Cleaning contractors who look after hospitals, stations and offices need a self-driving UV-C disinfection robot. It treats empty rooms and corridors at night. By day it stands at an entrance and takes visitors' temperatures with a thermal camera, which staff aim by hand. The contractors run mixed fleets and do their own repairs, so lamps must change without tools and the battery with hand tools.

The robot finds its own way among beds, chairs and people, turns on the spot, and stops for obstacles, table edges and stairs. Its lamps must stay dark, and go out, when anybody is near on any side. An emergency stop must be in reach from left and right.

It must take the germicidal tubes that customers stock: T8, 30 W, G13 caps, 26 mm across and 895 mm long. It must also fit their charging docks, whose two 48 V contacts press on the middle of the front at 84 and 116 mm above the floor.

It is a middle-priced product: cost matters, but after safety and uptime. The maker builds small series of electric vehicles. Large mould tools don't pay at its volume, and assembly is by hand.

| Target | Value |
|---|---|
| Volume | 150 a year |
| Length, width | at most 650 x 550 mm |
| Height | at most 1,900 mm |
| Mass | at most 60 kg |
| Speed | 1 m/s |
| Stop from full speed | within 0.6 m |
| Floor | 10 mm step, 20 mm gap, 5° slope, dry or mopped |
| Lamps | at least 150 W, light all round |
| Running time | 6 h at a mean of 125 W |
| Camera height | 1,400 to 1,750 mm |
| Protection | IP20, indoors |

**Design reasoning**

**What the floor and the lamps ask**

I design for 57 kg, or 559 N. The 5° slope takes 559 × sin 5° = 49 N, and braking at 1.5 m/s² takes 86 N. From 1 m/s that ramp needs 1/(2 × 1.5) = 0.33 m.

At least 150 W takes five 30 W tubes. I take six, 180 W in all, since they spread evenly round the robot. Two rows of 895 mm tubes would fill 1,790 of the 1,900 mm, so all six stand side by side in one tower, over a low, heavy base.

**Choosing the layout**

| Chosen | Alternative | Why it loses |
|---|---|---|
| Two sprung drive wheels midway between four castors | The same wheels, fixed | With the front castors on a 10 mm step, the middle of the base rises 5 mm and the drive wheels hang |
| Axle in the middle | Axle 200 mm further back, two castors | The nose swings 490 mm from the pivot when turning, against 290 |
| Tower carried by an inner spine | Load-bearing outer shell | Beside the widest part of the windows, only three 74 mm strips of the shell remain |
| Lidar in an open slot round the base | Lidar behind a front window | It sees half a circle at most |
| Covers of formed and bent sheet | Large injection mouldings | Their tools don't pay at 150 a year |

**Keeping the wheels on the floor**

Each drive slides 10 mm up and down on two 12 mm rods. Two springs of 3.1 N/mm, 82 mm free and 60 fitted, press it down: 2 × 3.1 × 22 = 136 N. With about 34 N of its own weight, each wheel carries 170 N. The castors share the other 219 N.

A 50 mm castor against a 10 mm step needs 20/15 = 1.33 times its load as push. If one pair carries 60% of the castors' share, that is 175 N. The tyres give only 340 × 0.5 = 170 N on a dry floor, and 102 N on a mopped one (0.3). The drive wheels climb next, and from rest they need a friction of 37.4/65 = 0.58. Sills are therefore taken on the roll, at 0.3 m/s.

**Torque at each wheel**

Accelerating up the slope takes (86 + 49) × 0.075/2 = 5.1 N m a wheel. Lifting a wheel over the step's edge takes 170 N × 37.4 mm = 6.4 N m. A 0.64 N m servo through 20:1 at 90% gives 11.5 N m. Its 3,000 rpm drives the 150 mm wheel at 1.18 m/s.

Two 6805 bearings, set mostly inside the dished wheel, carry its load, so the gearbox gives torque only. The two motors end 28 mm apart, and either draws out of its gearbox in place. Each has a brake, which a switch at the rear releases from a small battery of its own.

**Light all round, and a tower that stays up**

The tubes stand in three pairs at 120°, recessed in a round tower 276 mm across. The glass reaches 108 mm from the axis, inside the tower's 138. Past the edge of its window, even the nearer tube shines just over 60° to the side, so the three windows close the circle.

Three bent aluminium plates lap into a closed spine, and the lamp leads run inside it, out of the UV. I estimate 185 N m at its foot when the robot takes a sill; this is still to be tested. One plate then pulls 2 × 185/(3 × 0.065) = 1.9 kN. A bar clamps each plate's foot up to its bend, which leaves a lever of 3 mm and, in plates of 2 mm, 1,900 × 3/80 = 71 MPa, against a yield of 193. The foot's corner takes more: plates of 1.5 mm, with a lever of 2.75 mm, would reach 177 MPa there, and these reach 177 × 3/2.75 × (1.5/2)² = 109. With screw heads alone the lever would be 6.7 mm and the corner's stress 109 × 6.7/3 = 243 MPa.

**A slot for the lidar**

The slot is 40 mm high. A wedge-shaped core in the lidar's blind quarter joins the two storeys, its flanks about 8 mm behind the edges of the 270° view. All cables between the storeys run inside it. The stop buttons sit in its sides, with their heads 8 mm out of the covers.

Two sensors above the slot look down at the floor ahead, for stairs. The lidar doesn't look straight back, so reversing is held to a 0.1 m/s creep, and switching edges round the hem stop the robot on touch. They meet at the seams beside the wheels, where only their end plugs don't sense. A joiner in their line would leave 200 mm a side without touch, so each joiner lies above them, and is 4 mm thick where they stand out 16. It is aluminium: a knock of 100 N between the pan's tabs bends it 0.9 mm, but would bend ABS 29 mm, onto the wheel.

**Keeping people out of the light**

Seven radar sensors guard the lamps: three under the dome look over furniture, and four look out through the upper cover. The front one of these also has a near zone, which stops the robot for table edges above the lidar's plane. The lamps light only after 30 s in which none has found anybody. A safety controller cuts them twice, at their contactor and at the inverter's enable input.

**Pieces and how they are made**

| Pieces | Material | Process and what it asks |
|---|---|---|
| Base pan, tower deck | steel S235, 3 mm | Laser and brake; clinch nuts where the sheet is thin |
| Middle plate | aluminium 5052, 5 mm | Laser; thick enough to tap M4 |
| Spine plates | aluminium 5052, 2 mm | Laser and brake; three alike |
| Joiners | aluminium 5052, 4 mm | Laser, bevelled, painted |
| Tower shell | aluminium 5052, 1.5 mm | Laser, rolled, welded |
| Wheel carriers, bridges | aluminium 6061 | Milled |
| Posts, rod feet, wheel centres | aluminium 6061 | Turned |
| Treads | TPU | Moulded on knurled, grooved centres |
| Skirts and white panels | ABS, 3 mm | Cut flat, corners bent hot |
| Upper cover, black band, slot floor, dome | ABS | Thermoformed with draft, then routed |
| Window frames | ABS V0 | Thermoformed, painted |
| Visor | ABS | Injection moulded; everything draws one way, so the tool has no slides |
| Neck ring | PA12 | Printed |
| Charging carrier | acetal | Milled |

Bought parts include the gearmotors, castors, battery, lidar, camera, radars, safety controller, lamp holders and switching edges.

**Cables, assembly and service**

The motor cables hang in loops for the wheels' travel. Each bumper's lead has a loop too, so its cover comes right off before it is unplugged.

The pan takes castors, electrics and battery tray, then the sprung drives, the middle plate and the battery. Slot floor, black band and tower deck follow. The tower is bolted on and wired while the deck is open; then come upper cover, shell, head and lower covers. The tubes go in last, with a quarter turn.

For the battery, the rear cover comes off and two screws free the keeper. For the lamp supply, the upper cover slides up the tower.

**Check against the brief**

| Target | Verdict |
|---|---|
| 650 x 550 mm | Met: 580 x 492 over the bumpers, and 580 x 550 with the wider base |
| 1,900 mm high | Met: 1,686 |
| 60 kg | Met as drawn, at about 57 kg: 56 of pieces and 1 of cables; weigh the first one. Missed with the changes to come: the battery adds about 2 kg, the wider base at least (6.1 + 2.4) × 58/460 = 1.1 kg in its pan and middle plate, and feet, guards and sensors more. Where to save it is to be worked out |
| 1 m/s | Met on the level and uphill: 1.18. Missed down slopes, where the robot is held to 0.8 so that it can stop; the contractors must still be asked whether that will do |
| Stop in 0.6 m | To be tested: 0.33 m from 1 m/s, plus reaction. Down a mopped slope the tyres brake at (102 - 49)/57 = 0.93 m/s², and 0.54 m from 1 m/s would leave 0.06 s to react. The robot is therefore held to 0.8 m/s down slopes, and needs 0.34 m plus reaction |
| 10 mm step | Missed from rest; on the roll to be tested. If it stops against a sill, it backs off the way it came and takes a run. For places without room for one, more friction or larger wheels and castors are to be worked out |
| 20 mm gap | Met: crossed squarely, a castor sinks 2.1 mm. Along the gap a 20 mm tread could drop in, so the castors' treads are 30 mm wide; they swivel 6 mm clear of the pan's step |
| 5° slope | Met: 49 N of the 102 N grip when mopped, or of about 69 N at the ramp's foot, where the wheels drop 9 mm |
| 150 W, all round | Met: 180 W |
| 6 h | To be tested when new, missed with age: 48 V × 15.6 Ah/125 W = 6.0 h, with no reserve for ageing. It needs 20 Ah, with about 2 kg more and 20/15.6 = 1.28 times the volume, so its bay must grow too: 48 × 20 × 0.8/125 = 6.1 h with a fifth lost, also to be tested |
| Camera height | Met: 1,594 mm. Staff tilt it by hand, 15° up or down; how exactly it reads temperatures is to be tested |
| IP20 | Missed from below: beside the drive wheels the pan leaves openings over 20 mm wide, which a 12.5 mm ball passes. Guards must close them. Elsewhere to be tested; grille holes are 6.5 mm and sensor slots 11 mm wide |
| Lamps dark near people | To be tested |
| Obstacles, table edges, stairs | Not shown for things lower than the slot, 266 mm up, such as a person lying down: the switching edge's 16 mm can't take up a 0.33 m stop, so a sensor must cover them. Missed for stairs behind and beside, where floor sensors must be added. The rest is to be tested |
| Customers' tubes and docks | Met: G13 holders; strips at 84 and 116 mm. They lie 19 mm behind the bumper's face; customers must be asked whether their docks' contacts reach that far |
| Lamp and battery change | Met: by hand, and with hex keys |
| Emergency stops | Missed: one on each side, but too low |
| 150 a year, middle price | Processes suit the volume; not costed, which must be done before release |

Weak spots, and what must change:

- A sideways push of about 559 × 0.15/1.5 = 56 N at 1.5 m overturns the robot. A wider base would cost passage between beds. It must still grow to the 550 mm allowed, for 559 × 0.179/1.5 = 67 N, and feet must swing out at all four corners whenever the robot stands, since with the castors swivelled in, about 559 × 0.184/1.5 = 69 N from the front or behind overturns it too; their reach is to be worked out. The model that follows has none of the changes named here and in the table yet, and all of them hold up its release.
- The stop buttons are 285 mm above the floor, lower than ISO 13850 asks. In exchange they sit sheltered in the slot. They must rise to at least 600 mm, on posts on the upper cover beside the tower; on the tower itself they would keep that cover from sliding up. How the 3 mm cover carries the posts, and how the buttons are kept out of the UV, is to be worked out.
- The lidar is rated PL b, not PL d, and the radars and floor sensors have no safety rating of their own. All must give way to types rated PL d, which cost more and are mostly larger: their room and view in slot, band, dome and upper cover must be checked.
- The 109 MPa at the corner of a spine foot are an estimate, and need a test. They return at every sill, only 7% under the alloy's fatigue strength of about 117, so the feet must get thicker unless measured loads prove lower.

design.py (build123d, millimetres) builds the pieces and their assembly, and ends with product, the parts list, where each made piece names the folder of its shop programs. Its other words: bodies: what moves as one, the first standing still; joins: how the copies of a body hold; joints: a tree, each at 0 in the pose drawn; stops: copies that meet at the end of a range; couples: gears, screws, belts and cables; rolls: how it runs on the floor; springs: their two ends; cables: drawn only; order: each copy with the way it comes from, and how far; show: about six seconds of the product at work; along: threaded on before the wire is fixed; yearly: how many are made in a year; spec: the ratings, loads, sizes and flows of such a product; drives: what moves each axis; unit: two parts of one bought reducer or screw. Part 1 of 5:

FILE: design.py
"""Self-driving UV-C disinfection robot: a sprung two-wheel base, a tower of six tubes and a thermal camera head."""

import math

from build123d import *


UP = (Align.CENTER, Align.CENTER, Align.MIN)
DOWN = (Align.CENTER, Align.CENTER, Align.MAX)
SIDES = (1, -1)
CLEAR = {3: 3.4, 4: 4.5, 5: 5.5, 6: 6.6}  # clearance holes, ISO 273
PITCH = {3: 0.5, 4: 0.7, 5: 0.8, 6: 1.0}
CLINCH = {3: 4.2, 4: 5.4, 6: 8.7}  # holes for self-clinching nuts
COUNTERSINK = 9  # for ISO 10642 M4
INSERT_HOLE = 5  # for heat-set inserts M4, whose knurls are larger and left out
LEAD_IN = 0.5
GAP = 0.3  # between covers that slide into each other

# Base shell
SHELL_W, SHELL_L, SHELL_R = 460, 548, 90
WALL = 3
SKIRT_Z, BELT_Z, BELT_TOP = 44, 147, 258
SEAM = 0.5
FLOOR_RIM_Z, SLOT_Z, SLOT_TOP = 244, 266, 306
FLOOR_EDGE_R = 6
COVER_Z, DECK_Z = 346, 480
SHOULDER, SHOULDER_R = 15, 8
DRAFT, CORE_DRAFT = 1, 3  # for hollow and for raised forming tools, and for the moulds
CORE_NOSE, CORE_HALF, CORE_REAR, CORE_R = (30, -174), 200, 250, 40  # a wedge in the lidar's blind quarter
CORE_RIM = 28
PILLARS = [(s * x, y) for x, y in ((80, -98), (186, 30), (140, 232)) for s in SIDES]
TRIM_W, TRIM_L, TRIM_R, TRIM_T = 320, 380, 30, 3
SEAT_R = 2  # the formed seat of the deck plate has a bevel and round edges
TRIM_SCREWS = [(s * 135, t * 145) for s in SIDES for t in SIDES]
GRILLE_Y, GRILLE_Z, GRILLE_HOLE, GRILLE_STEP, GRILLE_RINGS = -60, 402, 6.5, 8.5, 4
GASKET_W, GASKET_BORE, GASKET_T = 92, 75, 8  # foam between fan and grille, squeezed by a quarter
BAND_HOLE_X, BAND_HOLE_Z = 108, 333  # two screws, which hold the drop sensors' bar
DROP_T, DROP_BAR_H, DROP_W, DROP_REACH, DROP_TAB, DROP_AT = 1.5, 23, 34, 60, 31, 17  # that bar, with a finger for each sensor
DROP_ANGLE, DROP_OPENING, DROP_OPENING_Y = 25, (11, 34), -248  # they look down through the band's floor, by openings too narrow for a finger
DROP_D, DROP_L, DROP_NOSE, DROP_NUT = 18, 60, 20, (24, 4)  # barrel M18 x 1
START_X, RESET_Y, BUTTON_Z, BUTTON_HOLE = 120, 125, 400, 22.3  # a start button stands at the rear
STOP_Y, STOP_Z = 80, 285  # the heads stand 8 out of the covers, and latch 3 out of them
SOCKET_X, SOCKET_HOLE = 95, 20.2  # hand charger
ISOLATOR_X, LUG_AT, LUG_HOLE = -95, 11.5, 4.5  # battery isolator and brake release at the rear, each clocked by a lug
ANTENNA_X, ANTENNA_Y, ANTENNA_HOLE = 174, 80, 6.5
ANTENNA_D, ANTENNA_H, ANTENNA_BASE, ANTENNA_TIP, ANTENNA_WAIST = 18, 188, 31, 14, (85, 110)
BUMPER_Z, BUMPER_H, BUMPER_OUT = 50, 14, 16
BUMPER_LEAD_X, BUMPER_LEAD_HOLE = 135, 6
HEM_SCREW_X, HEM_SCREW_Z = 120, 61  # three screws over the bumper
JOINER_L, JOINER_H, JOINER_T, JOINER_PITCH, JOINER_Z, JOINER_BEVEL = 200, 28, 4, 40, 72, 1.5  # above the bumpers, which meet at the seams
LIGHT_W, LIGHT_Z, LIGHT_D = 160, 250, 10.5
NOTCH_TOP_W, NOTCH_W, NOTCH_Z = 196, 172, 249
CHARGE_W, CHARGE_H, CHARGE_Z, CHARGE_R, CHARGE_BEVEL = 184, 64, 100, 3, 3
STRIP_W, STRIP_H, STRIP_T, STRIP_PITCH, STRIP_SCREWS = 136, 22, 4, 32, 108
LIDAR_Y, LIDAR_Z, LIDAR_W, LIDAR_BODY, LIDAR_H = -215, 216, 60, 48, 87

BRACKET_W, BRACKET_D, BRACKET_T, BRACKET_H, BRACKET_SCREW, BRACKET_X = 20, 28, 3, 120, 20, 120
BRACKET_Y, COVER_SCREW_Z = 166, 86  # the lower covers are screwed on from the sides
FISHPLATE_W, FISHPLATE_Z, FISHPLATE_TOP, FISHPLATE_T = 60, 48, 208, 2.5
LENS_BACK_W, LENS_BACK_Z, LENS_BACK_D, LENS_POCKET, LENS_SCREWS = 184, 242, 9.5, (158, 16, 5), 174
CARRIER_LAP, CARRIER_RECESS, CARRIER_FLOOR, CARRIER_SCREWS, CARRIER_THREAD = 6, 4, 12, 152, 8  # insulator behind the strips
TERMINAL_SLEEVE = (4.3, 8, 13)  # longer than the insulator is thick, so that each terminal clamps metal only

# Tower
TOWER_R, TOWER_T, TOWER_Z, TOWER_TOP, TOWER_HOLE = 138, 1.5, 464, 1501, 280
WINDOWS = (0, 120, 240)
WINDOW_W, WINDOW_Z, WINDOW_TOP, WINDOW_R = 160, 518, 1477, 36
WING_W, WING_Z, WING_TOP, WING_RAMP = 194, 845, 1235, 20
FRAME_T, FRAME_W, FRAME_LAP, FRAME_R = 2.5, 206, 8, 3  # a frame laps behind the shell
FRAME_PLAY, SHELL_PLAY = 1.5, 0.8  # a side, in the rolled shell: of the frames, and of foot flange and neck ring
RECESS_R, RECESS_W, RECESS_Z, RECESS_TOP, RECESS_CORNER = 68, 106, 526, 1452, 10  # the floor of a window
RECESS_LEAN = {"side": 23, "bottom": 3, "top": 16}
REFLECTOR_W, REFLECTOR_L, REFLECTOR_T, RIDGE_W = 98, 916, 0.8, 22
REFLECTOR_RIVETS = (26, 740)  # on both sides of each tube
TUBE_D, TUBE_L, TUBE_PINS, TUBE_CAP = 26, 894.6, 12.7, 12  # T8 30 W with G13 caps, IEC 60081
TUBE_R, TUBE_PITCH, TUBE_Z = 91, 56, 989  # the glass lies 8 behind the window's edges
HOLDER_T, HOLDER_PLAY, HOLDER_FOOT, HOLDER_SCREW, HOLDER_SPIGOT = 10, 0.5, 4, 13, 6
HOLDER_POST = 7.1  # a clinched standoff M4 through the frame carries each holder
HOLDER_WASHER = (4.3, 8, 0.5)  # on each standoff, flush with the frame's face
SPINE_T, SPINE_SIDE, SPINE_LAP, SPINE_TOP, SPINE_RIVETS = 2, 90, 12, 1491, (560, 845, 1130, 1415)
SPINE_TAB_W, SPINE_TAB_R, SPINE_HOLES, SPINE_HOLE_R = 76, 84, 52, 75
SPINE_FOOT_W, SPINE_FOOT_PITCH, SPINE_FOOT_SCREWS = 120, 32, 4
CLAMP_W, CLAMP_T = 15, 5  # a bar holds each plate's foot down right up to its bend
FOOT_T, FOOT_HOLE, FOOT_EAR, FOOT_PITCH, FOOT_SINK = 8, 50, 26, (250, 210), 13.5  # four ears reach out under the shell
TOP_T, TOP_R, TOP_HOLE, TOP_SCREW_R = 2, 134, 120, 117
RIVET_D, RIVET_HOLE = 3.2, 3.3

# Head
NECK_H, NECK_R, NECK_BORE, NECK_LUG = 8, 136, 131, 6
SHELL_SCREWS, SHELL_EARTH, DOME_SCREWS = (80, 100), 115, (25, 90, 155)  # angles of the screws at the back
NUT_SEAT, SHELL_SEAT = 133, 136.4  # radii at which they clamp
DOME_Z, DOME_LIP, DOME_LIP_H = 1545, 2.5, 11  # the skirt flares by the draft of a raised tool
PLUG_AROUND, PLUG_UP, PLUG_HOLE = 48, 29, 10  # a plug on each side of the visor, so many degrees round from the front and up
VISOR_W, VISOR_Z, VISOR_R, VISOR_PROUD, VISOR_END = 152, 1529, 68, 3, -10
VISOR_RIM, VISOR_DISH, VISOR_BROW = 7, 6, 1670
VISOR_LAP, OPENING_END, OPENING_R, BOND = 4, -40, 8, 0.1  # the dome's opening under the visor, and the glue's line round it
CAMERA_D, CAMERA_Y, CAMERA_Z, CAMERA_FACE = 102, -86, 1594, 35
FACE_W, FACE_H, LENS_X, LAMP_DROP = 72, 64, 17, 24
THROAT, THROAT_Z = 4.5, 26  # the visor closes so far over the ball, so far before its centre
TILT, STUB = 15, 14  # the cable's stub runs in a slot of the camera's base
MOUNT_D, MOUNT_PCD, MOUNT_BACK, MOUNT_BOSS, MOUNT_SPACER = 134, 122, 30, 9, 50  # that base, and the visor's bosses for it
RADAR, RADAR_R = (40, 20, 60), 105  # three presence sensors look through the dome, over the furniture
LOW_RADAR_AT = [(0, -212, 0), (190, 35, 90), (0, 212, 180), (-190, 35, 270)]  # four look through the upper cover: x, y and degrees from the front
RADAR_TONGUE = (68, 50)  # of the tower deck, ending flush with a sensor's face

# Chassis
PLATE = 3
PAN_Z, PAN_W, PAN_L = 30, 364, 300
SHELF_Z, SHELF_L, PLATE_INSET = 70, 520, 10
TAB_W, TAB_TOP = 170, 138
HEM_W, HEM_Z = 260, 46  # the pan's ends are turned down behind the bumper
HEM_TAB_Y, HEM_TAB_W, HEM_TAB_TOP = 107, 46, 69  # and its floor is turned up behind the joiners' ends, fore and aft of each wheel
MID_Z, MID_T = 198, 5
MID_WINDOWS = [(0, -100, 110, 100), (-155, -105, 90, 80), (-125, -222, 120, 44), (0, 250, 220, 60), (-112, 45, 64, 100), (112, 45, 64, 100), (-180, 122, 50, 50), (180, 122, 50, 50)]
DECK_W, DECK_L, WING_X, WING_L, WING_BOTTOM = 320, 400, 220, 96, 354
POST_D, POST_THREAD = 20, 15
LOWER_POSTS = [(s * 183, t * 166) for s in SIDES for t in SIDES]
UPPER_POSTS = [(s * x, y) for x, y in ((102, -44), (122, 150)) for s in SIDES]
CASTORS = [(s * 168, t * 207) for t in (-1, 1) for s in SIDES]
EDGE_SOCKET_AT, EDGE_SOCKET_D, EDGE_SOCKET_L, EDGE_SOCKET_TAIL = (165, -236), 10, 9, 7  # for each bumper's lead, under the middle plate
EDGE_PLUG_D, EDGE_PLUG_L, EDGE_PLUG_THREAD, EDGE_PLUG_REACH = 12.5, 43, 8, 6.5  # M8 x 1, A-coded, IEC 61076-2-104
BATTERY, BATTERY_Y, BATTERY_SKID = (260, 170, 114), 150, 3
TRAY_T, TRAY_H, TRAY_PLAY, TRAY_SCREWS = 2, 40, 1.5, [(s * 80, y) for y in (172, 215) for s in SIDES]
TRAY_LEGS = [(s * 80, 85) for s in SIDES]
KEEPER_W, KEEPER_D, KEEPER_H, KEEPER_SCREWS = 140, 24, 25, [(s * 50, 250) for s in SIDES]
PAD, PAD_X, PAD_RAMP = (20, 40, 8), 40, (10, 4)  # foam over the battery, squeezed by a quarter
LIDAR_PLATE, LIDAR_SPACERS, LIDAR_SCREWS = (104, 84), [(42, 32), (-42, 32), (42, -32), (-42, -32)], 40

# Drives; lengths along the axle count from the gearbox's face
WHEEL_D, WHEEL_W, TRACK, TREAD, RIM = 150, 35, 404, 6, 5
GEARBOX_X, FRAME_60, SPIGOT_D, SPIGOT_H, BOLT_PCD = 178, 60, 50, 3, 70  # servo frame 60; either motor draws out of its gearbox in place
GEARBOX_L, MOTOR_L, BRAKE_L, ENCODER_L, RATIO = 70, 52, 24, 18, 20
SHAFT_D, SHAFT_L, SHAFT_COLLAR, KEY_AT, KEY_SEAT, KEYWAY = 14, 35, 2.5, 22, 3, 9.3  # DIN 6885 key 5 x 5
BEARING, AXLE_SEAT, BOSS_SEAT = (25, 37, 7), 25.01, 36.99  # 6805, on k5 and in M7
BEARING_END, BOSS_D, BOSS_END, BOSS_BORE, PLINTH_D, PLINTH_H = 24, 50, 26, 33, 96, 12
END_PLAY = 0.2  # between the inboard bearing and the gearbox's spigot
SPIGOT_PLAY, SHAFT_PLAY, SHAFT_FLOAT = 0.6, 0.03, 0.5  # the bearings alone locate the axle: the gearbox centres itself on it, and its shaft slides in it
AXLE_SHOULDER, FLANGE_D, FLANGE_Z, FLANGE_T, PILOT_D, PILOT_H, WASHER_BORE = 28.5, 56, 27.5, 6, 28, 4, 21
WEB_T, WHEEL_PCD = 5, 42
RIB_W, RIB_H, RIB_PITCH = 4, 2, 16  # the tread fills two grooves in the knurled rim
ROD_X, ROD_D, ROD_PITCH, ROD_SEAT, ROD_THREAD, TRAVEL = 170, 12, 100, 8, 18, 10
ROD_SPIGOT, ROD_SPIGOT_H = 9, 2.5  # of the feet, in reamed holes of the pan
PAN_WASHER = (6.4, 17, 3)  # DIN 7349, across those holes
TOMMY_HOLE, TOMMY_Z = 4, 125  # holds a rod while its screws are tightened
FIT = 0.05  # off the shaft
BLOCK_W, BLOCK_L, BLOCK_H = 24, 128, 12
BRIDGE_PITCH, BRIDGE_HEAD_HOLE = 50, 12  # the middle plate is screwed to each bridge, and clears the heads of its own screws
STOP_T, BUFFER_D, BUFFER_H = 3, 20, 20
GUIDE_TOP, KEEL_W, KEEL_DROP, CROWN_W = 52, 72, 31, 30
SPRING_D, SPRING_WIRE, SPRING_COILS, SPRING_FREE = 20, 2, 9, 82
SPRING_POCKET, SPRING_SINK = 21, 2  # in the bridge

# Electrics; cases by length along the ears, width and height
EAR, EAR_T, SOCKET_H = 10, 2, 6
SERVO_DRIVE, FUSE_BOX, CONTACTOR = (100, 70, 33), (80, 50, 35), (50, 40, 50)
COMPUTER, COMPUTER_LIFT, COMPUTER_SCREWS, GYROSCOPE = (150, 100, 34), 5, 120, (40, 40, 20)
BALLAST, INVERTER, RELEASE_UNIT = (190, 32, 28), (180, 90, 50), (80, 44, 30)
RAIL_Y, RAIL_L, RAIL_SCREWS, RAIL_W, RAIL_H, RAIL_CLIP = 152, 220, 180, 35, 7.5, 5  # DIN rail TS 35, EN 60715
CONVERTER, TERMINALS, SAFETY_RELAY, RADIO = (32, 90, 100), (20, 70, 90), (67.5, 99, 105), (58, 115, 70)
BOARD_T, IO_BOARD, IO_Y, IO_HOLES = 1.6, (140, 76), 52, (130, 66)
IO_SOCKETS = {"safety": (-48, 30), "supply": (-24, 30), "start": (0, 30), "fan": (24, 30), "charge": (48, 30), "dock": (60, 0),
              "light": (-48, -30), "gyroscope": (-24, -30), "computer": (0, -30), "battery": (24, -30), "drives": (48, -30)}
LIGHT_BOARD_H, LIGHT_SOCKET = 20, (-50, -3)
EARTH, TOWER_EARTH, GROMMET_HOLE = (146, 20), (0, 72), 40
SPACER_L, PILLAR_L = 10, 100
BEND = 4  # a cable's bend radius, in diameters

# Worked out
PAN_TOP, SHELF_TOP, MID_TOP = PAN_Z + PLATE, SHELF_Z + PLATE, MID_Z + MID_T
AXLE_Z = WHEEL_D / 2
WHEEL_Z = TRACK / 2 - WHEEL_W / 2 - GEARBOX_X
GUIDE_Z = ROD_X - GEARBOX_X
AXLE_END, WASHER_FLOOR = SHAFT_COLLAR + SHAFT_FLOAT, SHAFT_L - SHAFT_FLOAT
GUIDE_BOTTOM = PAN_TOP + BLOCK_H + STOP_T + TRAVEL + 1 - AXLE_Z
CROWN_TOP = MID_Z - BLOCK_H - BUFFER_H - TRAVEL - AXLE_Z
SPRING_Z = AXLE_Z + GUIDE_TOP + 1
SPRING_L = MID_Z - BLOCK_H + SPRING_SINK - SPRING_Z
ROD_L = MID_Z - PAN_TOP - 2 * (BLOCK_H - ROD_SEAT)
TAB_Y = -SHELL_L / 2 + WALL + CARRIER_RECESS + CARRIER_FLOOR
SPINE_R = RECESS_R - FRAME_T
SPINE_Z = TOWER_Z + FOOT_T
NECK_Z = SPINE_TOP + TOP_T
DOME_BASE = TOWER_TOP + NECK_H
LIGHT_MID = LENS_BACK_Z + LIGHT_BOARD_H / 2 + 0.5


# ---------------------------------------------------------------- Units from the catalogue

SWIVEL_CASTOR_PLATE_D = 50  # wheel diameter
SWIVEL_CASTOR_PLATE_W = 30  # tread width
SWIVEL_CASTOR_PLATE_H = 70  # total height, floor to plate top
SWIVEL_CASTOR_PLATE_PL = 60  # plate length
SWIVEL_CASTOR_PLATE_PW = 60  # plate width
SWIVEL_CASTOR_PLATE_PT = 2  # plate thickness
SWIVEL_CASTOR_PLATE_HX = 48  # bolt holes apart, along the plate's length
SWIVEL_CASTOR_PLATE_HY = 48  # bolt holes apart, along its width
SWIVEL_CASTOR_PLATE_HOLE = 6.2  # bolt hole
SWIVEL_CASTOR_PLATE_OFF = 23  # axle behind the swivel axis
SWIVEL_CASTOR_PLATE_HUB = 32  # hub length, between the fork's legs
SWIVEL_CASTOR_PLATE_AXLE = 6  # axle bolt
SWIVEL_CASTOR_PLATE_T = 2  # fork sheet thickness
SWIVEL_CASTOR_PLATE_RACE = 40  # diameter of the swivel bearing
SWIVEL_CASTOR_PLATE_RH = 8  # height of the swivel bearing


def make_swivel_castor_plate_plate():
    with BuildPart() as plate:
        with Locations((0, 0, -SWIVEL_CASTOR_PLATE_PT / 2)):
            Box(SWIVEL_CASTOR_PLATE_PL, SWIVEL_CASTOR_PLATE_PW, SWIVEL_CASTOR_PLATE_PT)
        fillet(plate.edges().filter_by(Axis.Z), 2.5 * SWIVEL_CASTOR_PLATE_PT)
        with GridLocations(SWIVEL_CASTOR_PLATE_HX, SWIVEL_CASTOR_PLATE_HY, 2, 2):
            Hole(SWIVEL_CASTOR_PLATE_HOLE / 2)
        with Locations((0, 0, -SWIVEL_CASTOR_PLATE_PT)):  # upper ball race
            Cone(0.36 * SWIVEL_CASTOR_PLATE_RACE, 0.46 * SWIVEL_CASTOR_PLATE_RACE, 0.45 * SWIVEL_CASTOR_PLATE_RH, rotation=(180, 0, 0), align=(Align.CENTER, Align.CENTER, Align.MIN))
        floor = SWIVEL_CASTOR_PLATE_PT + SWIVEL_CASTOR_PLATE_RH + SWIVEL_CASTOR_PLATE_T
        with Locations((0, 0, -floor / 2 - 0.2)):  # king pin, riveted under the fork
            Cylinder(SWIVEL_CASTOR_PLATE_AXLE / 2 + 1, floor + 0.4 - SWIVEL_CASTOR_PLATE_PT)
        with Locations((0, 0, -floor - 0.2)):
            Cone(0.8 * SWIVEL_CASTOR_PLATE_AXLE + 1, 0.6 * SWIVEL_CASTOR_PLATE_AXLE, 0.3 * SWIVEL_CASTOR_PLATE_AXLE, rotation=(180, 0, 0), align=(Align.CENTER, Align.CENTER, Align.MIN))
        Cylinder(0.8 * SWIVEL_CASTOR_PLATE_AXLE, SWIVEL_CASTOR_PLATE_PT, mode=Mode.SUBTRACT)  # the pin's head lies sunk in the plate
    return plate.part


def make_swivel_castor_plate_fork():
    top, axle = -SWIVEL_CASTOR_PLATE_PT - SWIVEL_CASTOR_PLATE_RH, SWIVEL_CASTOR_PLATE_D / 2 - SWIVEL_CASTOR_PLATE_H
    with BuildPart() as fork:
        with BuildSketch(Plane.YZ):  # bent sheet: a crown and two legs
            with Locations((0, top - SWIVEL_CASTOR_PLATE_H)):
                RectangleRounded(SWIVEL_CASTOR_PLATE_HUB + 2 * SWIVEL_CASTOR_PLATE_T, 2 * SWIVEL_CASTOR_PLATE_H, 2.5 * SWIVEL_CASTOR_PLATE_T)
                RectangleRounded(SWIVEL_CASTOR_PLATE_HUB, 2 * SWIVEL_CASTOR_PLATE_H - 2 * SWIVEL_CASTOR_PLATE_T, 1.5 * SWIVEL_CASTOR_PLATE_T, mode=Mode.SUBTRACT)
        extrude(amount=2 * SWIVEL_CASTOR_PLATE_D, both=True)
        with BuildSketch(Plane.XZ):  # outline from the side
            with Locations((-SWIVEL_CASTOR_PLATE_OFF, axle)):
                Circle(1.3 * SWIVEL_CASTOR_PLATE_AXLE)
            with Locations((0, top - SWIVEL_CASTOR_PLATE_RH / 2)):
                Rectangle(SWIVEL_CASTOR_PLATE_RACE, SWIVEL_CASTOR_PLATE_RH)
            make_hull()
        extrude(amount=SWIVEL_CASTOR_PLATE_D, both=True, mode=Mode.INTERSECT)
        with Locations((0, 0, top)):  # lower ball race
            Cone(SWIVEL_CASTOR_PLATE_RACE / 2, 0.46 * SWIVEL_CASTOR_PLATE_RACE, 0.5 * SWIVEL_CASTOR_PLATE_RH, align=(Align.CENTER, Align.CENTER, Align.MIN))
        with Locations((0, 0, top)):
            Cylinder(SWIVEL_CASTOR_PLATE_AXLE / 2 + 1.1, 3 * SWIVEL_CASTOR_PLATE_RH, mode=Mode.SUBTRACT)
        with Locations(Location((-SWIVEL_CASTOR_PLATE_OFF, 0, axle), (90, 0, 0))):
            Cylinder(SWIVEL_CASTOR_PLATE_AXLE / 2, SWIVEL_CASTOR_PLATE_HUB + 2 * SWIVEL_CASTOR_PLATE_T + 1.6 * SWIVEL_CASTOR_PLATE_AXLE)
        for side in (-1, 1):  # bolt head and nut
            with BuildSketch(Plane((-SWIVEL_CASTOR_PLATE_OFF, side * (SWIVEL_CASTOR_PLATE_HUB / 2 + SWIVEL_CASTOR_PLATE_T), axle), (1, 0, 0), (0, side, 0))):
                RegularPolygon(0.8 * SWIVEL_CASTOR_PLATE_AXLE, 6, major_radius=False)
            extrude(amount=0.65 * SWIVEL_CASTOR_PLATE_AXLE)
    return fork.part


def make_swivel_castor_plate_wheel():
    with BuildPart() as wheel:
        with Locations(Location((-SWIVEL_CASTOR_PLATE_OFF, 0, SWIVEL_CASTOR_PLATE_D / 2 - SWIVEL_CASTOR_PLATE_H), (90, 0, 0))):
            Cylinder(SWIVEL_CASTOR_PLATE_D / 2, SWIVEL_CASTOR_PLATE_W)
        fillet(wheel.edges().filter_by(GeomType.CIRCLE), 0.16 * SWIVEL_CASTOR_PLATE_W)
        for side in (-1, 1):
            with Locations(Location((-SWIVEL_CASTOR_PLATE_OFF, side * SWIVEL_CASTOR_PLATE_W / 2, SWIVEL_CASTOR_PLATE_D / 2 - SWIVEL_CASTOR_PLATE_H), (90, 0, 0))):
                Cylinder(0.38 * SWIVEL_CASTOR_PLATE_D, 0.06 * SWIVEL_CASTOR_PLATE_W, mode=Mode.SUBTRACT)  # the rim lies in from the tread
                Cylinder(0.33 * SWIVEL_CASTOR_PLATE_D, 0.6 * SWIVEL_CASTOR_PLATE_W, mode=Mode.SUBTRACT)
        with Locations(Location((-SWIVEL_CASTOR_PLATE_OFF, 0, SWIVEL_CASTOR_PLATE_D / 2 - SWIVEL_CASTOR_PLATE_H), (90, 0, 0))):
            Cylinder(0.9 * SWIVEL_CASTOR_PLATE_AXLE + 2, SWIVEL_CASTOR_PLATE_HUB - 0.4)
            Cylinder(SWIVEL_CASTOR_PLATE_AXLE / 2 + 0.1, 2 * SWIVEL_CASTOR_PLATE_HUB, mode=Mode.SUBTRACT)
    return wheel.part


EMERGENCY_STOP_D = 22  # threaded body in the hole
EMERGENCY_STOP_COLLAR = 29.5  # collar diameter
EMERGENCY_STOP_COLLAR_H = 11  # collar height
EMERGENCY_STOP_HEAD = 30  # mushroom head diameter
EMERGENCY_STOP_HEAD_H = 19  # head height
EMERGENCY_STOP_RISE = 39  # head's top above the panel, without a key
EMERGENCY_STOP_TRAVEL = 5  # travel to the latch
EMERGENCY_STOP_KEY_D = 0  # lock barrel in the head, 0 for twist release
EMERGENCY_STOP_PANEL = 2  # panel thickness that it is drawn for
EMERGENCY_STOP_MAX_PANEL = 5  # thickest panel
EMERGENCY_STOP_NUT = 29  # fixing ring diameter
EMERGENCY_STOP_NUT_H = 6  # fixing ring height
EMERGENCY_STOP_DEEP = 47  # depth behind the panel's front, without solder tabs
EMERGENCY_STOP_BLOCK_W = 10  # width of one contact block
EMERGENCY_STOP_BLOCK_L = 38  # length of the contact blocks
EMERGENCY_STOP_BLOCKS = 2  # contact blocks side by side
EMERGENCY_STOP_SCREW = 5.5  # head of a terminal screw, turned from behind (0: solder tabs)
EMERGENCY_STOP_TERM_W = 0  # solder tab's width (0: screw terminals)
EMERGENCY_STOP_TERM_T = 0  # solder tab's thickness
EMERGENCY_STOP_TERM_L = 0  # solder tab's length


def make_emergency_stop_body():
    with BuildPart() as body:
        Cylinder(EMERGENCY_STOP_COLLAR / 2, EMERGENCY_STOP_COLLAR_H, align=(Align.CENTER, Align.CENTER, Align.MIN))
        fillet(body.edges().group_by(Axis.Z)[-1], 1.2)
        Cylinder(EMERGENCY_STOP_D / 2, EMERGENCY_STOP_MAX_PANEL + EMERGENCY_STOP_NUT_H + 2, rotation=(180, 0, 0), align=(Align.CENTER, Align.CENTER, Align.MIN))
        with Locations((0, 0, EMERGENCY_STOP_COLLAR_H)):
            Cylinder(0.41 * EMERGENCY_STOP_D + 0.15, 2 * EMERGENCY_STOP_TRAVEL + 2, mode=Mode.SUBTRACT)  # the head's stem slides here
    return body.part


def make_emergency_stop_head():
    with BuildPart() as head:
        with Locations((0, 0, EMERGENCY_STOP_RISE - EMERGENCY_STOP_HEAD_H / 2)):
            Cylinder(EMERGENCY_STOP_HEAD / 2, EMERGENCY_STOP_HEAD_H)
        fillet(head.edges().group_by(Axis.Z)[-1], 0.5 * EMERGENCY_STOP_HEAD_H)
        fillet(head.edges().group_by(Axis.Z)[0], 1.5)
        with Locations((0, 0, EMERGENCY_STOP_COLLAR_H - 0.8)):
            Cylinder(0.41 * EMERGENCY_STOP_D, EMERGENCY_STOP_RISE - EMERGENCY_STOP_COLLAR_H - 2, align=(Align.CENTER, Align.CENTER, Align.MIN))
        if EMERGENCY_STOP_KEY_D:
            with Locations((0, 0, EMERGENCY_STOP_RISE - 1)):
                Cylinder(EMERGENCY_STOP_KEY_D / 2, 5, align=(Align.CENTER, Align.CENTER, Align.MIN))
            with Locations((0, 0, EMERGENCY_STOP_RISE + 4)):
                Box(2, 0.55 * EMERGENCY_STOP_KEY_D, 6, mode=Mode.SUBTRACT)  # keyway
        else:
            with BuildSketch(Plane.XY.offset(EMERGENCY_STOP_RISE)):  # arrows that show the way to turn
                for a in (0, 120, 240):
                    SlotArc(CenterArc((0, 0), 0.19 * EMERGENCY_STOP_HEAD, a, 60), 0.035 * EMERGENCY_STOP_HEAD)
                    with Locations(Location((0.19 * EMERGENCY_STOP_HEAD * math.cos(math.radians(a)), 0.19 * EMERGENCY_STOP_HEAD * math.sin(math.radians(a)), 0), (0, 0, a + 30))):
                        RegularPolygon(0.07 * EMERGENCY_STOP_HEAD, 3)
            extrude(amount=-0.7, mode=Mode.SUBTRACT)
    return head.part


def make_emergency_stop_nut():
    with BuildPart() as nut:
        with Locations((0, 0, -EMERGENCY_STOP_PANEL - EMERGENCY_STOP_NUT_H / 2)):
            Cylinder(EMERGENCY_STOP_NUT / 2, EMERGENCY_STOP_NUT_H)
            with PolarLocations(EMERGENCY_STOP_NUT / 2, 12):
                Cylinder(0.05 * EMERGENCY_STOP_NUT, EMERGENCY_STOP_NUT_H, mode=Mode.SUBTRACT)
            Cylinder(EMERGENCY_STOP_D / 2, EMERGENCY_STOP_NUT_H, mode=Mode.SUBTRACT)
    return nut.part


def make_emergency_stop_contacts():
    top = -EMERGENCY_STOP_MAX_PANEL - EMERGENCY_STOP_NUT_H - 2
    with BuildPart() as contacts:
        with Locations((0, 0, top - 3)):
            Box(EMERGENCY_STOP_COLLAR, EMERGENCY_STOP_COLLAR, 6)  # coupling on the body's end
        fillet(contacts.edges().filter_by(Axis.Z), 2)
        with Locations((0, 0, (top - 6 - EMERGENCY_STOP_DEEP) / 2)):
            with GridLocations(EMERGENCY_STOP_BLOCK_W, 0, EMERGENCY_STOP_BLOCKS, 1):
                Box(EMERGENCY_STOP_BLOCK_W - 0.3, EMERGENCY_STOP_BLOCK_L, EMERGENCY_STOP_DEEP + top - 6)
        if EMERGENCY_STOP_SCREW:
            with GridLocations(EMERGENCY_STOP_BLOCK_W, EMERGENCY_STOP_BLOCK_L, EMERGENCY_STOP_BLOCKS, 2):
                with Locations((0, 0, 8 - EMERGENCY_STOP_DEEP)):
                    Box(4.5, 12, 4.5, mode=Mode.SUBTRACT)  # the wire goes in at the block's end
            with GridLocations(EMERGENCY_STOP_BLOCK_W, EMERGENCY_STOP_BLOCK_L - 10, EMERGENCY_STOP_BLOCKS, 2):
                with Locations((0, 0, -EMERGENCY_STOP_DEEP)):
                    Cylinder(EMERGENCY_STOP_SCREW / 2 + 0.5, 6, mode=Mode.SUBTRACT)
                with Locations((0, 0, 2.2 - EMERGENCY_STOP_DEEP)):
                    Cylinder(EMERGENCY_STOP_SCREW / 2, 2.4)  # terminal screw, sunk
                with Locations((0, 0, 1 - EMERGENCY_STOP_DEEP)):
                    Box(EMERGENCY_STOP_SCREW, 1, 1.6, mode=Mode.SUBTRACT)
        else:
            with Locations((0, 0, -EMERGENCY_STOP_DEEP - EMERGENCY_STOP_TERM_L / 2)):
                with GridLocations(EMERGENCY_STOP_BLOCK_W, EMERGENCY_STOP_BLOCK_L - 1.6 * EMERGENCY_STOP_TERM_W, EMERGENCY_STOP_BLOCKS, 2):
                    Box(EMERGENCY_STOP_TERM_W, EMERGENCY_STOP_TERM_T, EMERGENCY_STOP_TERM_L)
    return contacts.part


FLANGED_BUSH_BORE = 12  # shaft diameter
FLANGED_BUSH_OD = 14  # housing bore
FLANGED_BUSH_L = 15  # length in all, flange included
FLANGED_BUSH_FLANGE = 20  # flange diameter
FLANGED_BUSH_T = 1  # flange thickness
FLANGED_BUSH_CH = 0.8  # length of the lead-in outside


def make_flanged_bush_bush():
    with BuildPart() as bush:
        with Locations((0, 0, FLANGED_BUSH_T - FLANGED_BUSH_L)):
            Cylinder(FLANGED_BUSH_OD / 2, FLANGED_BUSH_L, align=(Align.CENTER, Align.CENTER, Align.MIN))
        chamfer(bush.edges().filter_by(GeomType.CIRCLE).sort_by(Axis.Z)[0], FLANGED_BUSH_CH, FLANGED_BUSH_CH * math.tan(math.radians(30)), reference=bush.faces().filter_by(GeomType.CYLINDER)[0])
        Cylinder(FLANGED_BUSH_FLANGE / 2, FLANGED_BUSH_T, align=(Align.CENTER, Align.CENTER, Align.MIN))
        Cylinder(FLANGED_BUSH_BORE / 2, 3 * FLANGED_BUSH_L, mode=Mode.SUBTRACT)
        rims = bush.edges().filter_by(GeomType.CIRCLE)
        chamfer(rims.group_by(Axis.Z)[-1].sort_by(SortBy.RADIUS)[0], 0.3 * FLANGED_BUSH_T)
        fillet(rims.group_by(Axis.Z)[-1].sort_by(SortBy.RADIUS)[-1], 0.2 * FLANGED_BUSH_T)
    return bush.part


PARALLEL_KEY_B = 5  # width
PARALLEL_KEY_H = 5  # height
PARALLEL_KEY_L = 20  # length over the round ends
PARALLEL_KEY_CHAMFER = 0.3  # chamfer of the long edges


def make_parallel_key_key():
    with BuildPart() as key:
        with BuildSketch():
            SlotOverall(PARALLEL_KEY_L, PARALLEL_KEY_B)
        extrude(amount=PARALLEL_KEY_H)
        chamfer(key.faces().sort_by(Axis.Z)[0].edges() + key.faces().sort_by(Axis.Z)[-1].edges(), PARALLEL_KEY_CHAMFER)
    return key.part


FAN_S = 80  # side of the square frame
FAN_T = 25  # depth of the frame
FAN_P = 71.5  # pitch of the four screw holes
FAN_HOLE = 4.3  # screw hole
FAN_FL = 4  # thickness of each of the two flanges
FAN_BORE = 76.4  # air duct's inner diameter
FAN_HUB = 35  # rotor hub's diameter
FAN_BLADES = 7  # blades
FAN_ARMS = 4  # struts that hold the motor
FAN_ARM = 3  # depth of the struts
FAN_WIRE = 1.4  # lead's outer diameter


def make_fan_frame():
    with BuildPart() as frame:
        with BuildSketch(Plane.XY, Plane.XY.offset(FAN_T - FAN_FL)):
            RectangleRounded(FAN_S, FAN_S, (FAN_S - FAN_P) * 0.42)
        extrude(amount=FAN_FL)
        with Locations((0, 0, FAN_T / 2)):
            Cylinder(FAN_S / 2 - 0.2, FAN_T)
            Cylinder(FAN_BORE / 2, FAN_T, mode=Mode.SUBTRACT)
        with Locations((0, 0, FAN_ARM / 2)):
            Cylinder(FAN_HUB / 2, FAN_ARM)  # motor's base, with the circuit board inside
        reach = (FAN_BORE + 1 - FAN_HUB) / 2 + 1
        for k in range(FAN_ARMS):
            with Locations(Location((0, 0, 0), (0, 0, 360 / FAN_ARMS * k - 90)) * Location((FAN_HUB / 2 - 1 + reach / 2, 0, FAN_ARM / 2))):
                Box(reach, 2 * FAN_WIRE + 1.4, FAN_ARM)
        with Locations(*[(x, y, FAN_T / 2) for x in (-FAN_P / 2, FAN_P / 2) for y in (-FAN_P / 2, FAN_P / 2)]):
            Cylinder(FAN_HOLE / 2, FAN_T, mode=Mode.SUBTRACT)
        with Locations((0, -FAN_HUB / 2 + 1 - FAN_S / 2, FAN_WIRE / 2)):
            Box(2 * FAN_WIRE + 0.1, FAN_S, FAN_WIRE + 0.1, mode=Mode.SUBTRACT)  # the leads' channel, out through the flange
    return frame.part


def make_fan_rotor():
    low, high = FAN_ARM + 0.4, FAN_T - 0.5
    tall, tip = high - low - 0.8, FAN_BORE / 2 - 0.012 * FAN_S - 0.1
    with BuildPart() as blade:
        for r, lean in ((FAN_HUB / 2 - 0.6, 48), (tip + 2, 28)):
            c, s = math.cos(math.radians(lean)), math.sin(math.radians(lean))
            half = tall / s / 2 * 0.94
            with BuildSketch(Plane((r, 0, (low + high) / 2), (0, c, s), (1, 0, 0))):
                with BuildLine():
                    ThreePointArc((-half, 0), (0, half * 0.14 + 0.5 + FAN_S / 150), (half, 0))
                    ThreePointArc((half, 0), (0, half * 0.14), (-half, 0))
                make_face()
        loft()
        with Locations((0, 0, (low + high) / 2)):
            Cylinder(tip, high - low, mode=Mode.INTERSECT)
    with BuildPart() as rotor:
        with Locations((0, 0, (low + high) / 2)):
            Cylinder(FAN_HUB / 2, high - low)
        fillet(rotor.edges().group_by(Axis.Z)[-1], FAN_HUB * 0.04)
        for k in range(FAN_BLADES):
            add(blade.part.rotate(Axis.Z, 360 / FAN_BLADES * k))
    return rotor.part


def make_fan_leads():
    start, end = -FAN_HUB / 2 + 0.9, -FAN_S / 2 - 12  # the first 12 mm of about 300
    with BuildPart() as leads:
        with Locations(*[Location((x, (start + end) / 2, FAN_WIRE / 2), (90, 0, 0)) for x in (-FAN_WIRE / 2, FAN_WIRE / 2)]):
            Cylinder(FAN_WIRE / 2 - 0.02, start - end)
    return leads.part


SPEAKER_FRAME_W = 66  # frame's width, both ways
SPEAKER_FRAME_DEEP = 33  # depth behind the flange
SPEAKER_FRAME_CUT = 61  # cut-out
SPEAKER_FRAME_PITCH = 53  # between the screw holes, both ways
SPEAKER_FRAME_HOLE = 3.6  # screw hole
SPEAKER_FRAME_TRAY = 19  # basket depth
SPEAKER_FRAME_MAG = 45  # magnet diameter
SPEAKER_FRAME_MAG_T = 8  # magnet thickness
SPEAKER_FRAME_MAG_ID = 22  # magnet's hole
SPEAKER_FRAME_PLATE = 3  # thickness of each steel plate at the magnet


def make_speaker_frame_frame():
    a, b = SPEAKER_FRAME_CUT / 2 - 1.5, min(SPEAKER_FRAME_MAG / 2 + 3, SPEAKER_FRAME_CUT / 2 - 2)
    with BuildPart() as frame:
        with BuildSketch(Plane.XZ):  # 0.8 mm sheet, pressed to a bowl
            with BuildLine():
                Polyline((0, -SPEAKER_FRAME_TRAY), (b, -SPEAKER_FRAME_TRAY), (a + 0.9, 0), (a + 0.9, 0.8), (a, 0.8), (b - 0.9, -SPEAKER_FRAME_TRAY + 0.8), (0, -SPEAKER_FRAME_TRAY + 0.8), close=True)
            make_face()
        revolve(axis=Axis.Z)
        with PolarLocations((a + b) / 2, 4):
            with Locations((0, 0, -SPEAKER_FRAME_TRAY * 0.48)):
                Box(12, SPEAKER_FRAME_CUT * 0.42, SPEAKER_FRAME_TRAY * 0.5, mode=Mode.SUBTRACT)  # windows behind the cone
        with BuildSketch():
            with BuildSketch(mode=Mode.PRIVATE) as rounds:
                Circle(SPEAKER_FRAME_W / 2)
                with GridLocations(SPEAKER_FRAME_PITCH, SPEAKER_FRAME_PITCH, 2, 2):
                    Circle(SPEAKER_FRAME_HOLE)
            make_hull(rounds.sketch.edges())
            Circle(a, mode=Mode.SUBTRACT)
            with GridLocations(SPEAKER_FRAME_PITCH, SPEAKER_FRAME_PITCH, 2, 2):
                Circle(SPEAKER_FRAME_HOLE / 2, mode=Mode.SUBTRACT)
        extrude(amount=0.8)
        with Locations((0, 0, -SPEAKER_FRAME_TRAY), (0, 0, -SPEAKER_FRAME_TRAY - SPEAKER_FRAME_PLATE - SPEAKER_FRAME_MAG_T)):
            Cylinder(SPEAKER_FRAME_MAG / 2 - 1, SPEAKER_FRAME_PLATE, align=(Align.CENTER, Align.CENTER, Align.MAX))
        with Locations((0, 0, -SPEAKER_FRAME_TRAY)):
            Cylinder(SPEAKER_FRAME_MAG_ID / 2 - 2, SPEAKER_FRAME_DEEP - SPEAKER_FRAME_TRAY, align=(Align.CENTER, Align.CENTER, Align.MAX))  # the pole
    return frame.part


def make_speaker_frame_magnet():
    with BuildPart() as magnet:
        with Locations((0, 0, -SPEAKER_FRAME_TRAY - SPEAKER_FRAME_PLATE)):
            Cylinder(SPEAKER_FRAME_MAG / 2, SPEAKER_FRAME_MAG_T, align=(Align.CENTER, Align.CENTER, Align.MAX))
            Cylinder(SPEAKER_FRAME_MAG_ID / 2, SPEAKER_FRAME_MAG_T, align=(Align.CENTER, Align.CENTER, Align.MAX), mode=Mode.SUBTRACT)
        chamfer(magnet.edges().filter_by(GeomType.CIRCLE), 0.5)
    return magnet.part


def make_speaker_frame_cone():
    a, c, low, roll = SPEAKER_FRAME_CUT / 2 - 1.5, SPEAKER_FRAME_MAG_ID / 2 - 1.4, -SPEAKER_FRAME_TRAY + 2.5, 0.08 * SPEAKER_FRAME_W
    with BuildPart() as cone:
        with BuildSketch(Plane.XZ):  # edge, half-round roll, cone and dust cap: one curve drawn twice, 0.4 mm apart
            with BuildLine():
                for z in (0.8, 1.2):
                    Line((a + 1.5, z), (a - 0.5, z))
                    ThreePointArc((a - 0.5, z), (a - 0.5 - roll / 2, z + 0.35 * roll), (a - 0.5 - roll, z))
                    Line((a - 0.5 - roll, z), (c, low + z))
                    ThreePointArc((c, low + z), (c / 2, low + z + 0.26 * c), (0, low + z + 0.35 * c))
                Line((a + 1.5, 0.8), (a + 1.5, 1.2))
                Line((0, low + 0.35 * c + 0.8), (0, low + 0.35 * c + 1.2))
            make_face()
        revolve(axis=Axis.Z)
        with BuildSketch(Plane.XY.offset(0.8)):  # the card ring that holds the edge down
            Circle(SPEAKER_FRAME_W / 2 - 0.5)
            Circle(a + 0.5, mode=Mode.SUBTRACT)
            with GridLocations(SPEAKER_FRAME_PITCH, SPEAKER_FRAME_PITCH, 2, 2):
                Circle(SPEAKER_FRAME_HOLE, mode=Mode.SUBTRACT)
        extrude(amount=1.2)
    return cone.part


def make_speaker_frame_terminals():
    inner = SPEAKER_FRAME_MAG / 2 - 0.9
    long = min(SPEAKER_FRAME_CUT / 2 - 0.8, SPEAKER_FRAME_MAG / 2 + 8) - inner  # so that the tags pass the cut-out
    with BuildPart() as terminals:
        with Locations((0, -inner, -SPEAKER_FRAME_TRAY)):
            Box(10, 2.8, 1, align=(Align.CENTER, Align.MAX, Align.MAX))  # fibre board under the bowl's floor
        with Locations((-3, -inner, -SPEAKER_FRAME_TRAY - 1), (3, -inner, -SPEAKER_FRAME_TRAY - 1)):
            Box(2.4, long, 0.5, align=(Align.CENTER, Align.MAX, Align.MAX))
    return terminals.part


PANEL_PUSH_BUTTON_BARREL = 22  # barrel thread, major diameter
PANEL_PUSH_BUTTON_HEAD = 25  # head diameter
PANEL_PUSH_BUTTON_HEAD_H = 2.2  # head height
PANEL_PUSH_BUTTON_BUTTON = 17  # button diameter

PANEL_PUSH_BUTTON_RAISE = 0.3  # how far the button stands above the head
PANEL_PUSH_BUTTON_TRAVEL = 3  # button travel
PANEL_PUSH_BUTTON_THREAD_L = 16  # threaded length behind the panel's front
PANEL_PUSH_BUTTON_DEPTH = 30  # depth behind the panel's front, without the tabs
PANEL_PUSH_BUTTON_TABS = [[-5.5, 0], [0, 0], [5.5, 0], [0, -5.5], [0, 5.5]]  # tabs' places, x and y
PANEL_PUSH_BUTTON_TAB_L = 7  # tab length
PANEL_PUSH_BUTTON_NUT = 25  # nut across flats
PANEL_PUSH_BUTTON_PANEL = 2  # panel thickness for which the nut is drawn
PANEL_PUSH_BUTTON_RING = [19.4]  # diameter of the light ring, on lit sizes


def make_panel_push_button_body():
    with BuildPart() as body:
        with Locations((0, 0, PANEL_PUSH_BUTTON_HEAD_H / 2)):
            Cylinder(PANEL_PUSH_BUTTON_HEAD / 2, PANEL_PUSH_BUTTON_HEAD_H)
        chamfer(body.edges().sort_by(Axis.Z)[-1], 0.8)
        with Locations((0, 0, -PANEL_PUSH_BUTTON_THREAD_L / 2)):
            Cylinder(PANEL_PUSH_BUTTON_BARREL / 2, PANEL_PUSH_BUTTON_THREAD_L)
        with Locations((0, 0, -PANEL_PUSH_BUTTON_DEPTH / 2)):
            Cylinder(PANEL_PUSH_BUTTON_BARREL / 2 - 1, PANEL_PUSH_BUTTON_DEPTH)  # plastic switch block
        with Locations(*[(x, y, -PANEL_PUSH_BUTTON_DEPTH - PANEL_PUSH_BUTTON_TAB_L / 2) for x, y in PANEL_PUSH_BUTTON_TABS]):
            Box(0.5, 2.2 if PANEL_PUSH_BUTTON_BARREL < 14 else 2.8, PANEL_PUSH_BUTTON_TAB_L)
        with Locations(*[Location((x, y, -PANEL_PUSH_BUTTON_DEPTH - PANEL_PUSH_BUTTON_TAB_L + 2), (0, 90, 0)) for x, y in PANEL_PUSH_BUTTON_TABS]):
            Cylinder(0.6, 1, mode=Mode.SUBTRACT)
        for ring in PANEL_PUSH_BUTTON_RING:  # light ring round the button
            with Locations((0, 0, PANEL_PUSH_BUTTON_HEAD_H)):
                Cylinder(ring / 2, 0.5, mode=Mode.SUBTRACT)
        with Locations((0, 0, PANEL_PUSH_BUTTON_HEAD_H - 2.6 - PANEL_PUSH_BUTTON_TRAVEL)):
            Cylinder(PANEL_PUSH_BUTTON_BUTTON / 2 + 0.1, 9, align=(Align.CENTER, Align.CENTER, Align.MIN), mode=Mode.SUBTRACT)
    return body.part


def make_panel_push_button_button():
    with BuildPart() as button:
        with Locations((0, 0, PANEL_PUSH_BUTTON_HEAD_H - 2.5)):
            Cylinder(PANEL_PUSH_BUTTON_BUTTON / 2, 2.5 + PANEL_PUSH_BUTTON_RAISE, align=(Align.CENTER, Align.CENTER, Align.MIN))
        fillet(button.edges().sort_by(Axis.Z)[-1], 0.25)
    return button.part


def make_panel_push_button_nut():
    with BuildPart() as nut:
        with BuildSketch(Plane.XY.offset(-PANEL_PUSH_BUTTON_PANEL)):
            RegularPolygon(PANEL_PUSH_BUTTON_NUT / 2, 6, major_radius=False)
            Circle(PANEL_PUSH_BUTTON_BARREL / 2 + 0.04, mode=Mode.SUBTRACT)
        extrude(amount=-3)
    return nut.part


CIRCULAR_GX_RING = 2  # pins on the circle
CIRCULAR_GX_MID = 0  # pins in the middle, 0 or 1
CIRCULAR_GX_PC = 11  # pins' circle
CIRCULAR_GX_PIND = 2.5  # pin diameter
CIRCULAR_GX_THREAD = 20  # thread, pitch 1 mm
CIRCULAR_GX_FRONT = 13  # from the panel's back to the front end
CIRCULAR_GX_FLANGE = 24  # flange diameter
CIRCULAR_GX_FT = 2.5  # flange thickness
CIRCULAR_GX_REAR = 20  # diameter behind the flange
CIRCULAR_GX_BACK = 8.5  # from the panel's back to the insert's end
CIRCULAR_GX_CUP = 5  # length of the solder cups
CIRCULAR_GX_L = 26.5  # length overall
CIRCULAR_GX_INSIDE = 17  # bore for the plug
CIRCULAR_GX_NUT = 23  # nut across flats
CIRCULAR_GX_NUTT = 2  # nut thickness
CIRCULAR_GX_PANEL = 2  # panel thickness for which the nut is drawn


def make_circular_gx_shell():
    with BuildPart() as shell:
        with BuildSketch(Plane.XY.offset(-CIRCULAR_GX_BACK)):
            Circle(CIRCULAR_GX_REAR / 2)
        extrude(amount=CIRCULAR_GX_BACK)
        with BuildSketch(Plane.XY.offset(-CIRCULAR_GX_FT)):
            Circle(CIRCULAR_GX_FLANGE / 2)
        extrude(amount=CIRCULAR_GX_FT)
        with BuildSketch():
            Circle(CIRCULAR_GX_THREAD / 2)
        extrude(amount=CIRCULAR_GX_FRONT)
        chamfer(shell.faces().sort_by(Axis.Z)[-1].edges(), 0.4)
        Cylinder(CIRCULAR_GX_INSIDE / 2, 3 * CIRCULAR_GX_L, mode=Mode.SUBTRACT)
        with Locations((0, CIRCULAR_GX_INSIDE / 2, 0)):  # the slot for the plug's key
            Box(2.2, 1.2, CIRCULAR_GX_FRONT + 1, align=(Align.CENTER, Align.CENTER, Align.MIN), mode=Mode.SUBTRACT)
    return shell.part


def make_circular_gx_insert():
    with BuildPart() as insert:
        with Locations((0, 0, -CIRCULAR_GX_BACK)):
            Cylinder(CIRCULAR_GX_INSIDE / 2 - 0.03, CIRCULAR_GX_BACK + 1, align=(Align.CENTER, Align.CENTER, Align.MIN))
        with PolarLocations(CIRCULAR_GX_PC / 2, CIRCULAR_GX_RING, start_angle=90 + 180 / CIRCULAR_GX_RING):
            Cylinder(CIRCULAR_GX_PIND / 2 + 0.03, 3 * CIRCULAR_GX_L, mode=Mode.SUBTRACT)
        if CIRCULAR_GX_MID:
            Cylinder(CIRCULAR_GX_PIND / 2 + 0.03, 3 * CIRCULAR_GX_L, mode=Mode.SUBTRACT)
    return insert.part


def make_circular_gx_pins():
    with BuildPart() as pins:
        with BuildSketch(Plane.XY.offset(-CIRCULAR_GX_BACK - CIRCULAR_GX_CUP)) as ends:
            with PolarLocations(CIRCULAR_GX_PC / 2, CIRCULAR_GX_RING, start_angle=90 + 180 / CIRCULAR_GX_RING):
                Circle(CIRCULAR_GX_PIND / 2)
            if CIRCULAR_GX_MID:
                Circle(CIRCULAR_GX_PIND / 2)
        extrude(amount=CIRCULAR_GX_L - 2)
        chamfer(pins.faces().group_by(Axis.Z)[-1].edges(), 0.2 * CIRCULAR_GX_PIND)
        with BuildSketch(Plane.XY.offset(-CIRCULAR_GX_BACK - CIRCULAR_GX_CUP)):  # hollow ends for the solder
            with PolarLocations(CIRCULAR_GX_PC / 2, CIRCULAR_GX_RING, start_angle=90 + 180 / CIRCULAR_GX_RING):
                Circle(0.32 * CIRCULAR_GX_PIND)
            if CIRCULAR_GX_MID:
                Circle(0.32 * CIRCULAR_GX_PIND)
        extrude(amount=CIRCULAR_GX_CUP - 0.5, mode=Mode.SUBTRACT)
    return pins.part


def make_circular_gx_nut():
    with BuildPart() as nut:
        with BuildSketch(Plane.XY.offset(CIRCULAR_GX_PANEL)):
            RegularPolygon(CIRCULAR_GX_NUT / 2, 6, major_radius=False)
            Circle(CIRCULAR_GX_THREAD / 2 + 0.04, mode=Mode.SUBTRACT)
        extrude(amount=CIRCULAR_GX_NUTT)
    return nut.part


SELECTOR_SWITCH_REACH = 14  # handle's length from the axis to its pointer end
SELECTOR_SWITCH_BEZEL = 30  # bezel diameter
SELECTOR_SWITCH_RIM = 9  # bezel height above the panel
SELECTOR_SWITCH_FACE = 23  # diameter of the turning part in the bezel
SELECTOR_SWITCH_TALL = 25  # highest point above the panel
SELECTOR_SWITCH_DRAWN = 45  # pointer as drawn, left of upright
SELECTOR_SWITCH_PANEL = 2  # panel thickness that the nut is drawn for
SELECTOR_SWITCH_BLOCKS = 2  # contact blocks: one in the middle, or two left and right of it
SELECTOR_SWITCH_DEPTH = 45  # depth behind the panel's front, without wires
SELECTOR_SWITCH_KEY = 3  # slot across the barrel's end, which clocks the carrier


def barrel_seat():
    """The carrier's pocket for the barrel's end, with a rib for its slot."""
    with BuildPart(mode=Mode.PRIVATE) as seat:
        with Locations((0, 0, -16)):
            Cylinder(11.05, 4, align=UP)
            Box(SELECTOR_SWITCH_KEY - 0.1, 30, 2, align=UP, mode=Mode.SUBTRACT)
    return seat.part


def make_selector_switch_head():
    with BuildPart() as head:
        with Locations((0, 0, SELECTOR_SWITCH_RIM / 2)):
            Cylinder(SELECTOR_SWITCH_BEZEL / 2, SELECTOR_SWITCH_RIM)
        chamfer(head.edges().group_by(Axis.Z)[-1], 1.5)
        with Locations((0, 0, -8)):
            Cylinder(11, 16)  # M22 barrel through the panel
        with Locations((0, 11.5, -0.4 * SELECTOR_SWITCH_PANEL)):
            Box(3, 2.4, 0.8 * SELECTOR_SWITCH_PANEL)  # lug that sits in the hole's notch
        with Locations((0, 0, SELECTOR_SWITCH_RIM / 2 + 1)):
            Cylinder(SELECTOR_SWITCH_FACE / 2 + 0.15, SELECTOR_SWITCH_RIM - 2, mode=Mode.SUBTRACT)  # pocket for the turning part
        with Locations((0, 0, -9)):
            Cylinder(8, 14, mode=Mode.SUBTRACT)
        with Locations((0, 0, -16)):
            Box(SELECTOR_SWITCH_KEY, 30, 2, align=UP, mode=Mode.SUBTRACT)
    return head.part


def make_selector_switch_nut():
    with BuildPart() as nut:
        with Locations((0, 0, -SELECTOR_SWITCH_PANEL - 2.5)):
            Cylinder(14.3, 5)
            Cylinder(11, 5, mode=Mode.SUBTRACT)
            with PolarLocations(14.6, 12):
                Cylinder(1.2, 5, mode=Mode.SUBTRACT)  # grips for the ring spanner
    return nut.part


def make_selector_switch_handle():
    with BuildPart() as handle:
        with Locations((0, 0, SELECTOR_SWITCH_RIM / 2 + 1.25)):
            Cylinder(SELECTOR_SWITCH_FACE / 2, SELECTOR_SWITCH_RIM - 1.5)
        with BuildSketch(Plane.XY.offset(SELECTOR_SWITCH_RIM + 0.3)):
            with Locations((0, (SELECTOR_SWITCH_REACH - 13) / 2)):
                RectangleRounded(8, SELECTOR_SWITCH_REACH + 13, 3.5)
        extrude(amount=SELECTOR_SWITCH_TALL - SELECTOR_SWITCH_RIM - 0.3, taper=3)
        fillet(handle.edges().group_by(Axis.Z)[-1], 0.8)
        with Locations((0, SELECTOR_SWITCH_REACH / 2 + 1, SELECTOR_SWITCH_TALL)):
            Box(1.6, SELECTOR_SWITCH_REACH - 5, 1, mode=Mode.SUBTRACT)  # white pointer line
    return handle.part.rotate(Axis.Z, SELECTOR_SWITCH_DRAWN)


def make_selector_switch_contacts():
    deep = SELECTOR_SWITCH_DEPTH - 20
    with BuildPart() as block:
        with Locations((0, 0, -16)):
            Box(30, 34, 8)  # carrier, clamped on the barrel
        add(barrel_seat(), mode=Mode.SUBTRACT)
        with Locations((0, 0, -20 - deep / 2)):
            with GridLocations(20, 1, SELECTOR_SWITCH_BLOCKS, 1):  # three places, 10 apart; of two blocks the middle stays free
                Box(9.8, 40, deep)
        with Locations((0, 0, -SELECTOR_SWITCH_DEPTH)):
            with GridLocations(20, 30, SELECTOR_SWITCH_BLOCKS, 2):
                Cylinder(3.3, 8, mode=Mode.SUBTRACT)
        with Locations((0, 0, -SELECTOR_SWITCH_DEPTH + 3)):
            with GridLocations(20, 30, SELECTOR_SWITCH_BLOCKS, 2):
                Cylinder(2.9, 2)  # terminal screws
                with Locations((0, 0, -1)):
                    Box(5, 0.8, 1.2, mode=Mode.SUBTRACT)
        with Locations((0, 0, -SELECTOR_SWITCH_DEPTH + 8)):
            with GridLocations(20, 40, SELECTOR_SWITCH_BLOCKS, 2):
                Box(5, 8, 4, mode=Mode.SUBTRACT)  # wire entries
    return block.part


def tan(degrees):
    return math.tan(math.radians(degrees))


def polar(radius, degrees):
    return radius * math.cos(math.radians(degrees)), radius * math.sin(math.radians(degrees))


def grid(x, y):
    """The corners of a rectangle about the origin."""
    return [(s * x / 2, t * y / 2) for s in SIDES for t in SIDES]


def ears(places, size):
    """The two screws of each case."""
    return [place * Pos(s * (size[0] + EAR) / 2, 0) for place in places for s in SIDES]


def holes(*groups):
    """A sketch of round holes, from groups of (places, diameter); the diameters 3 and 4 are tapped."""
    with BuildSketch(mode=Mode.PRIVATE) as sketch:
        for places, size in groups:
            with Locations(*[(p.position.X, p.position.Y) if isinstance(p, Location) else p for p in places]):
                Circle(size / 2)
    return sketch.sketch


def bent_section(points, thickness):
    """The section of a strip along these points of its middle line, bent at an inside radius of one thickness."""
    with BuildSketch(mode=Mode.PRIVATE) as section:
        with BuildLine():
            FilletPolyline(*points, radius=1.5 * thickness)
        trace(line_width=thickness)
    return section.sketch


def turned(*points):
    """A body of revolution about z, from its outline (radius, z)."""
    with BuildPart(mode=Mode.PRIVATE) as body:
        with BuildSketch(Plane.XZ):
            Polygon(*points, align=None)
        revolve(axis=Axis.Z)
    return body.part
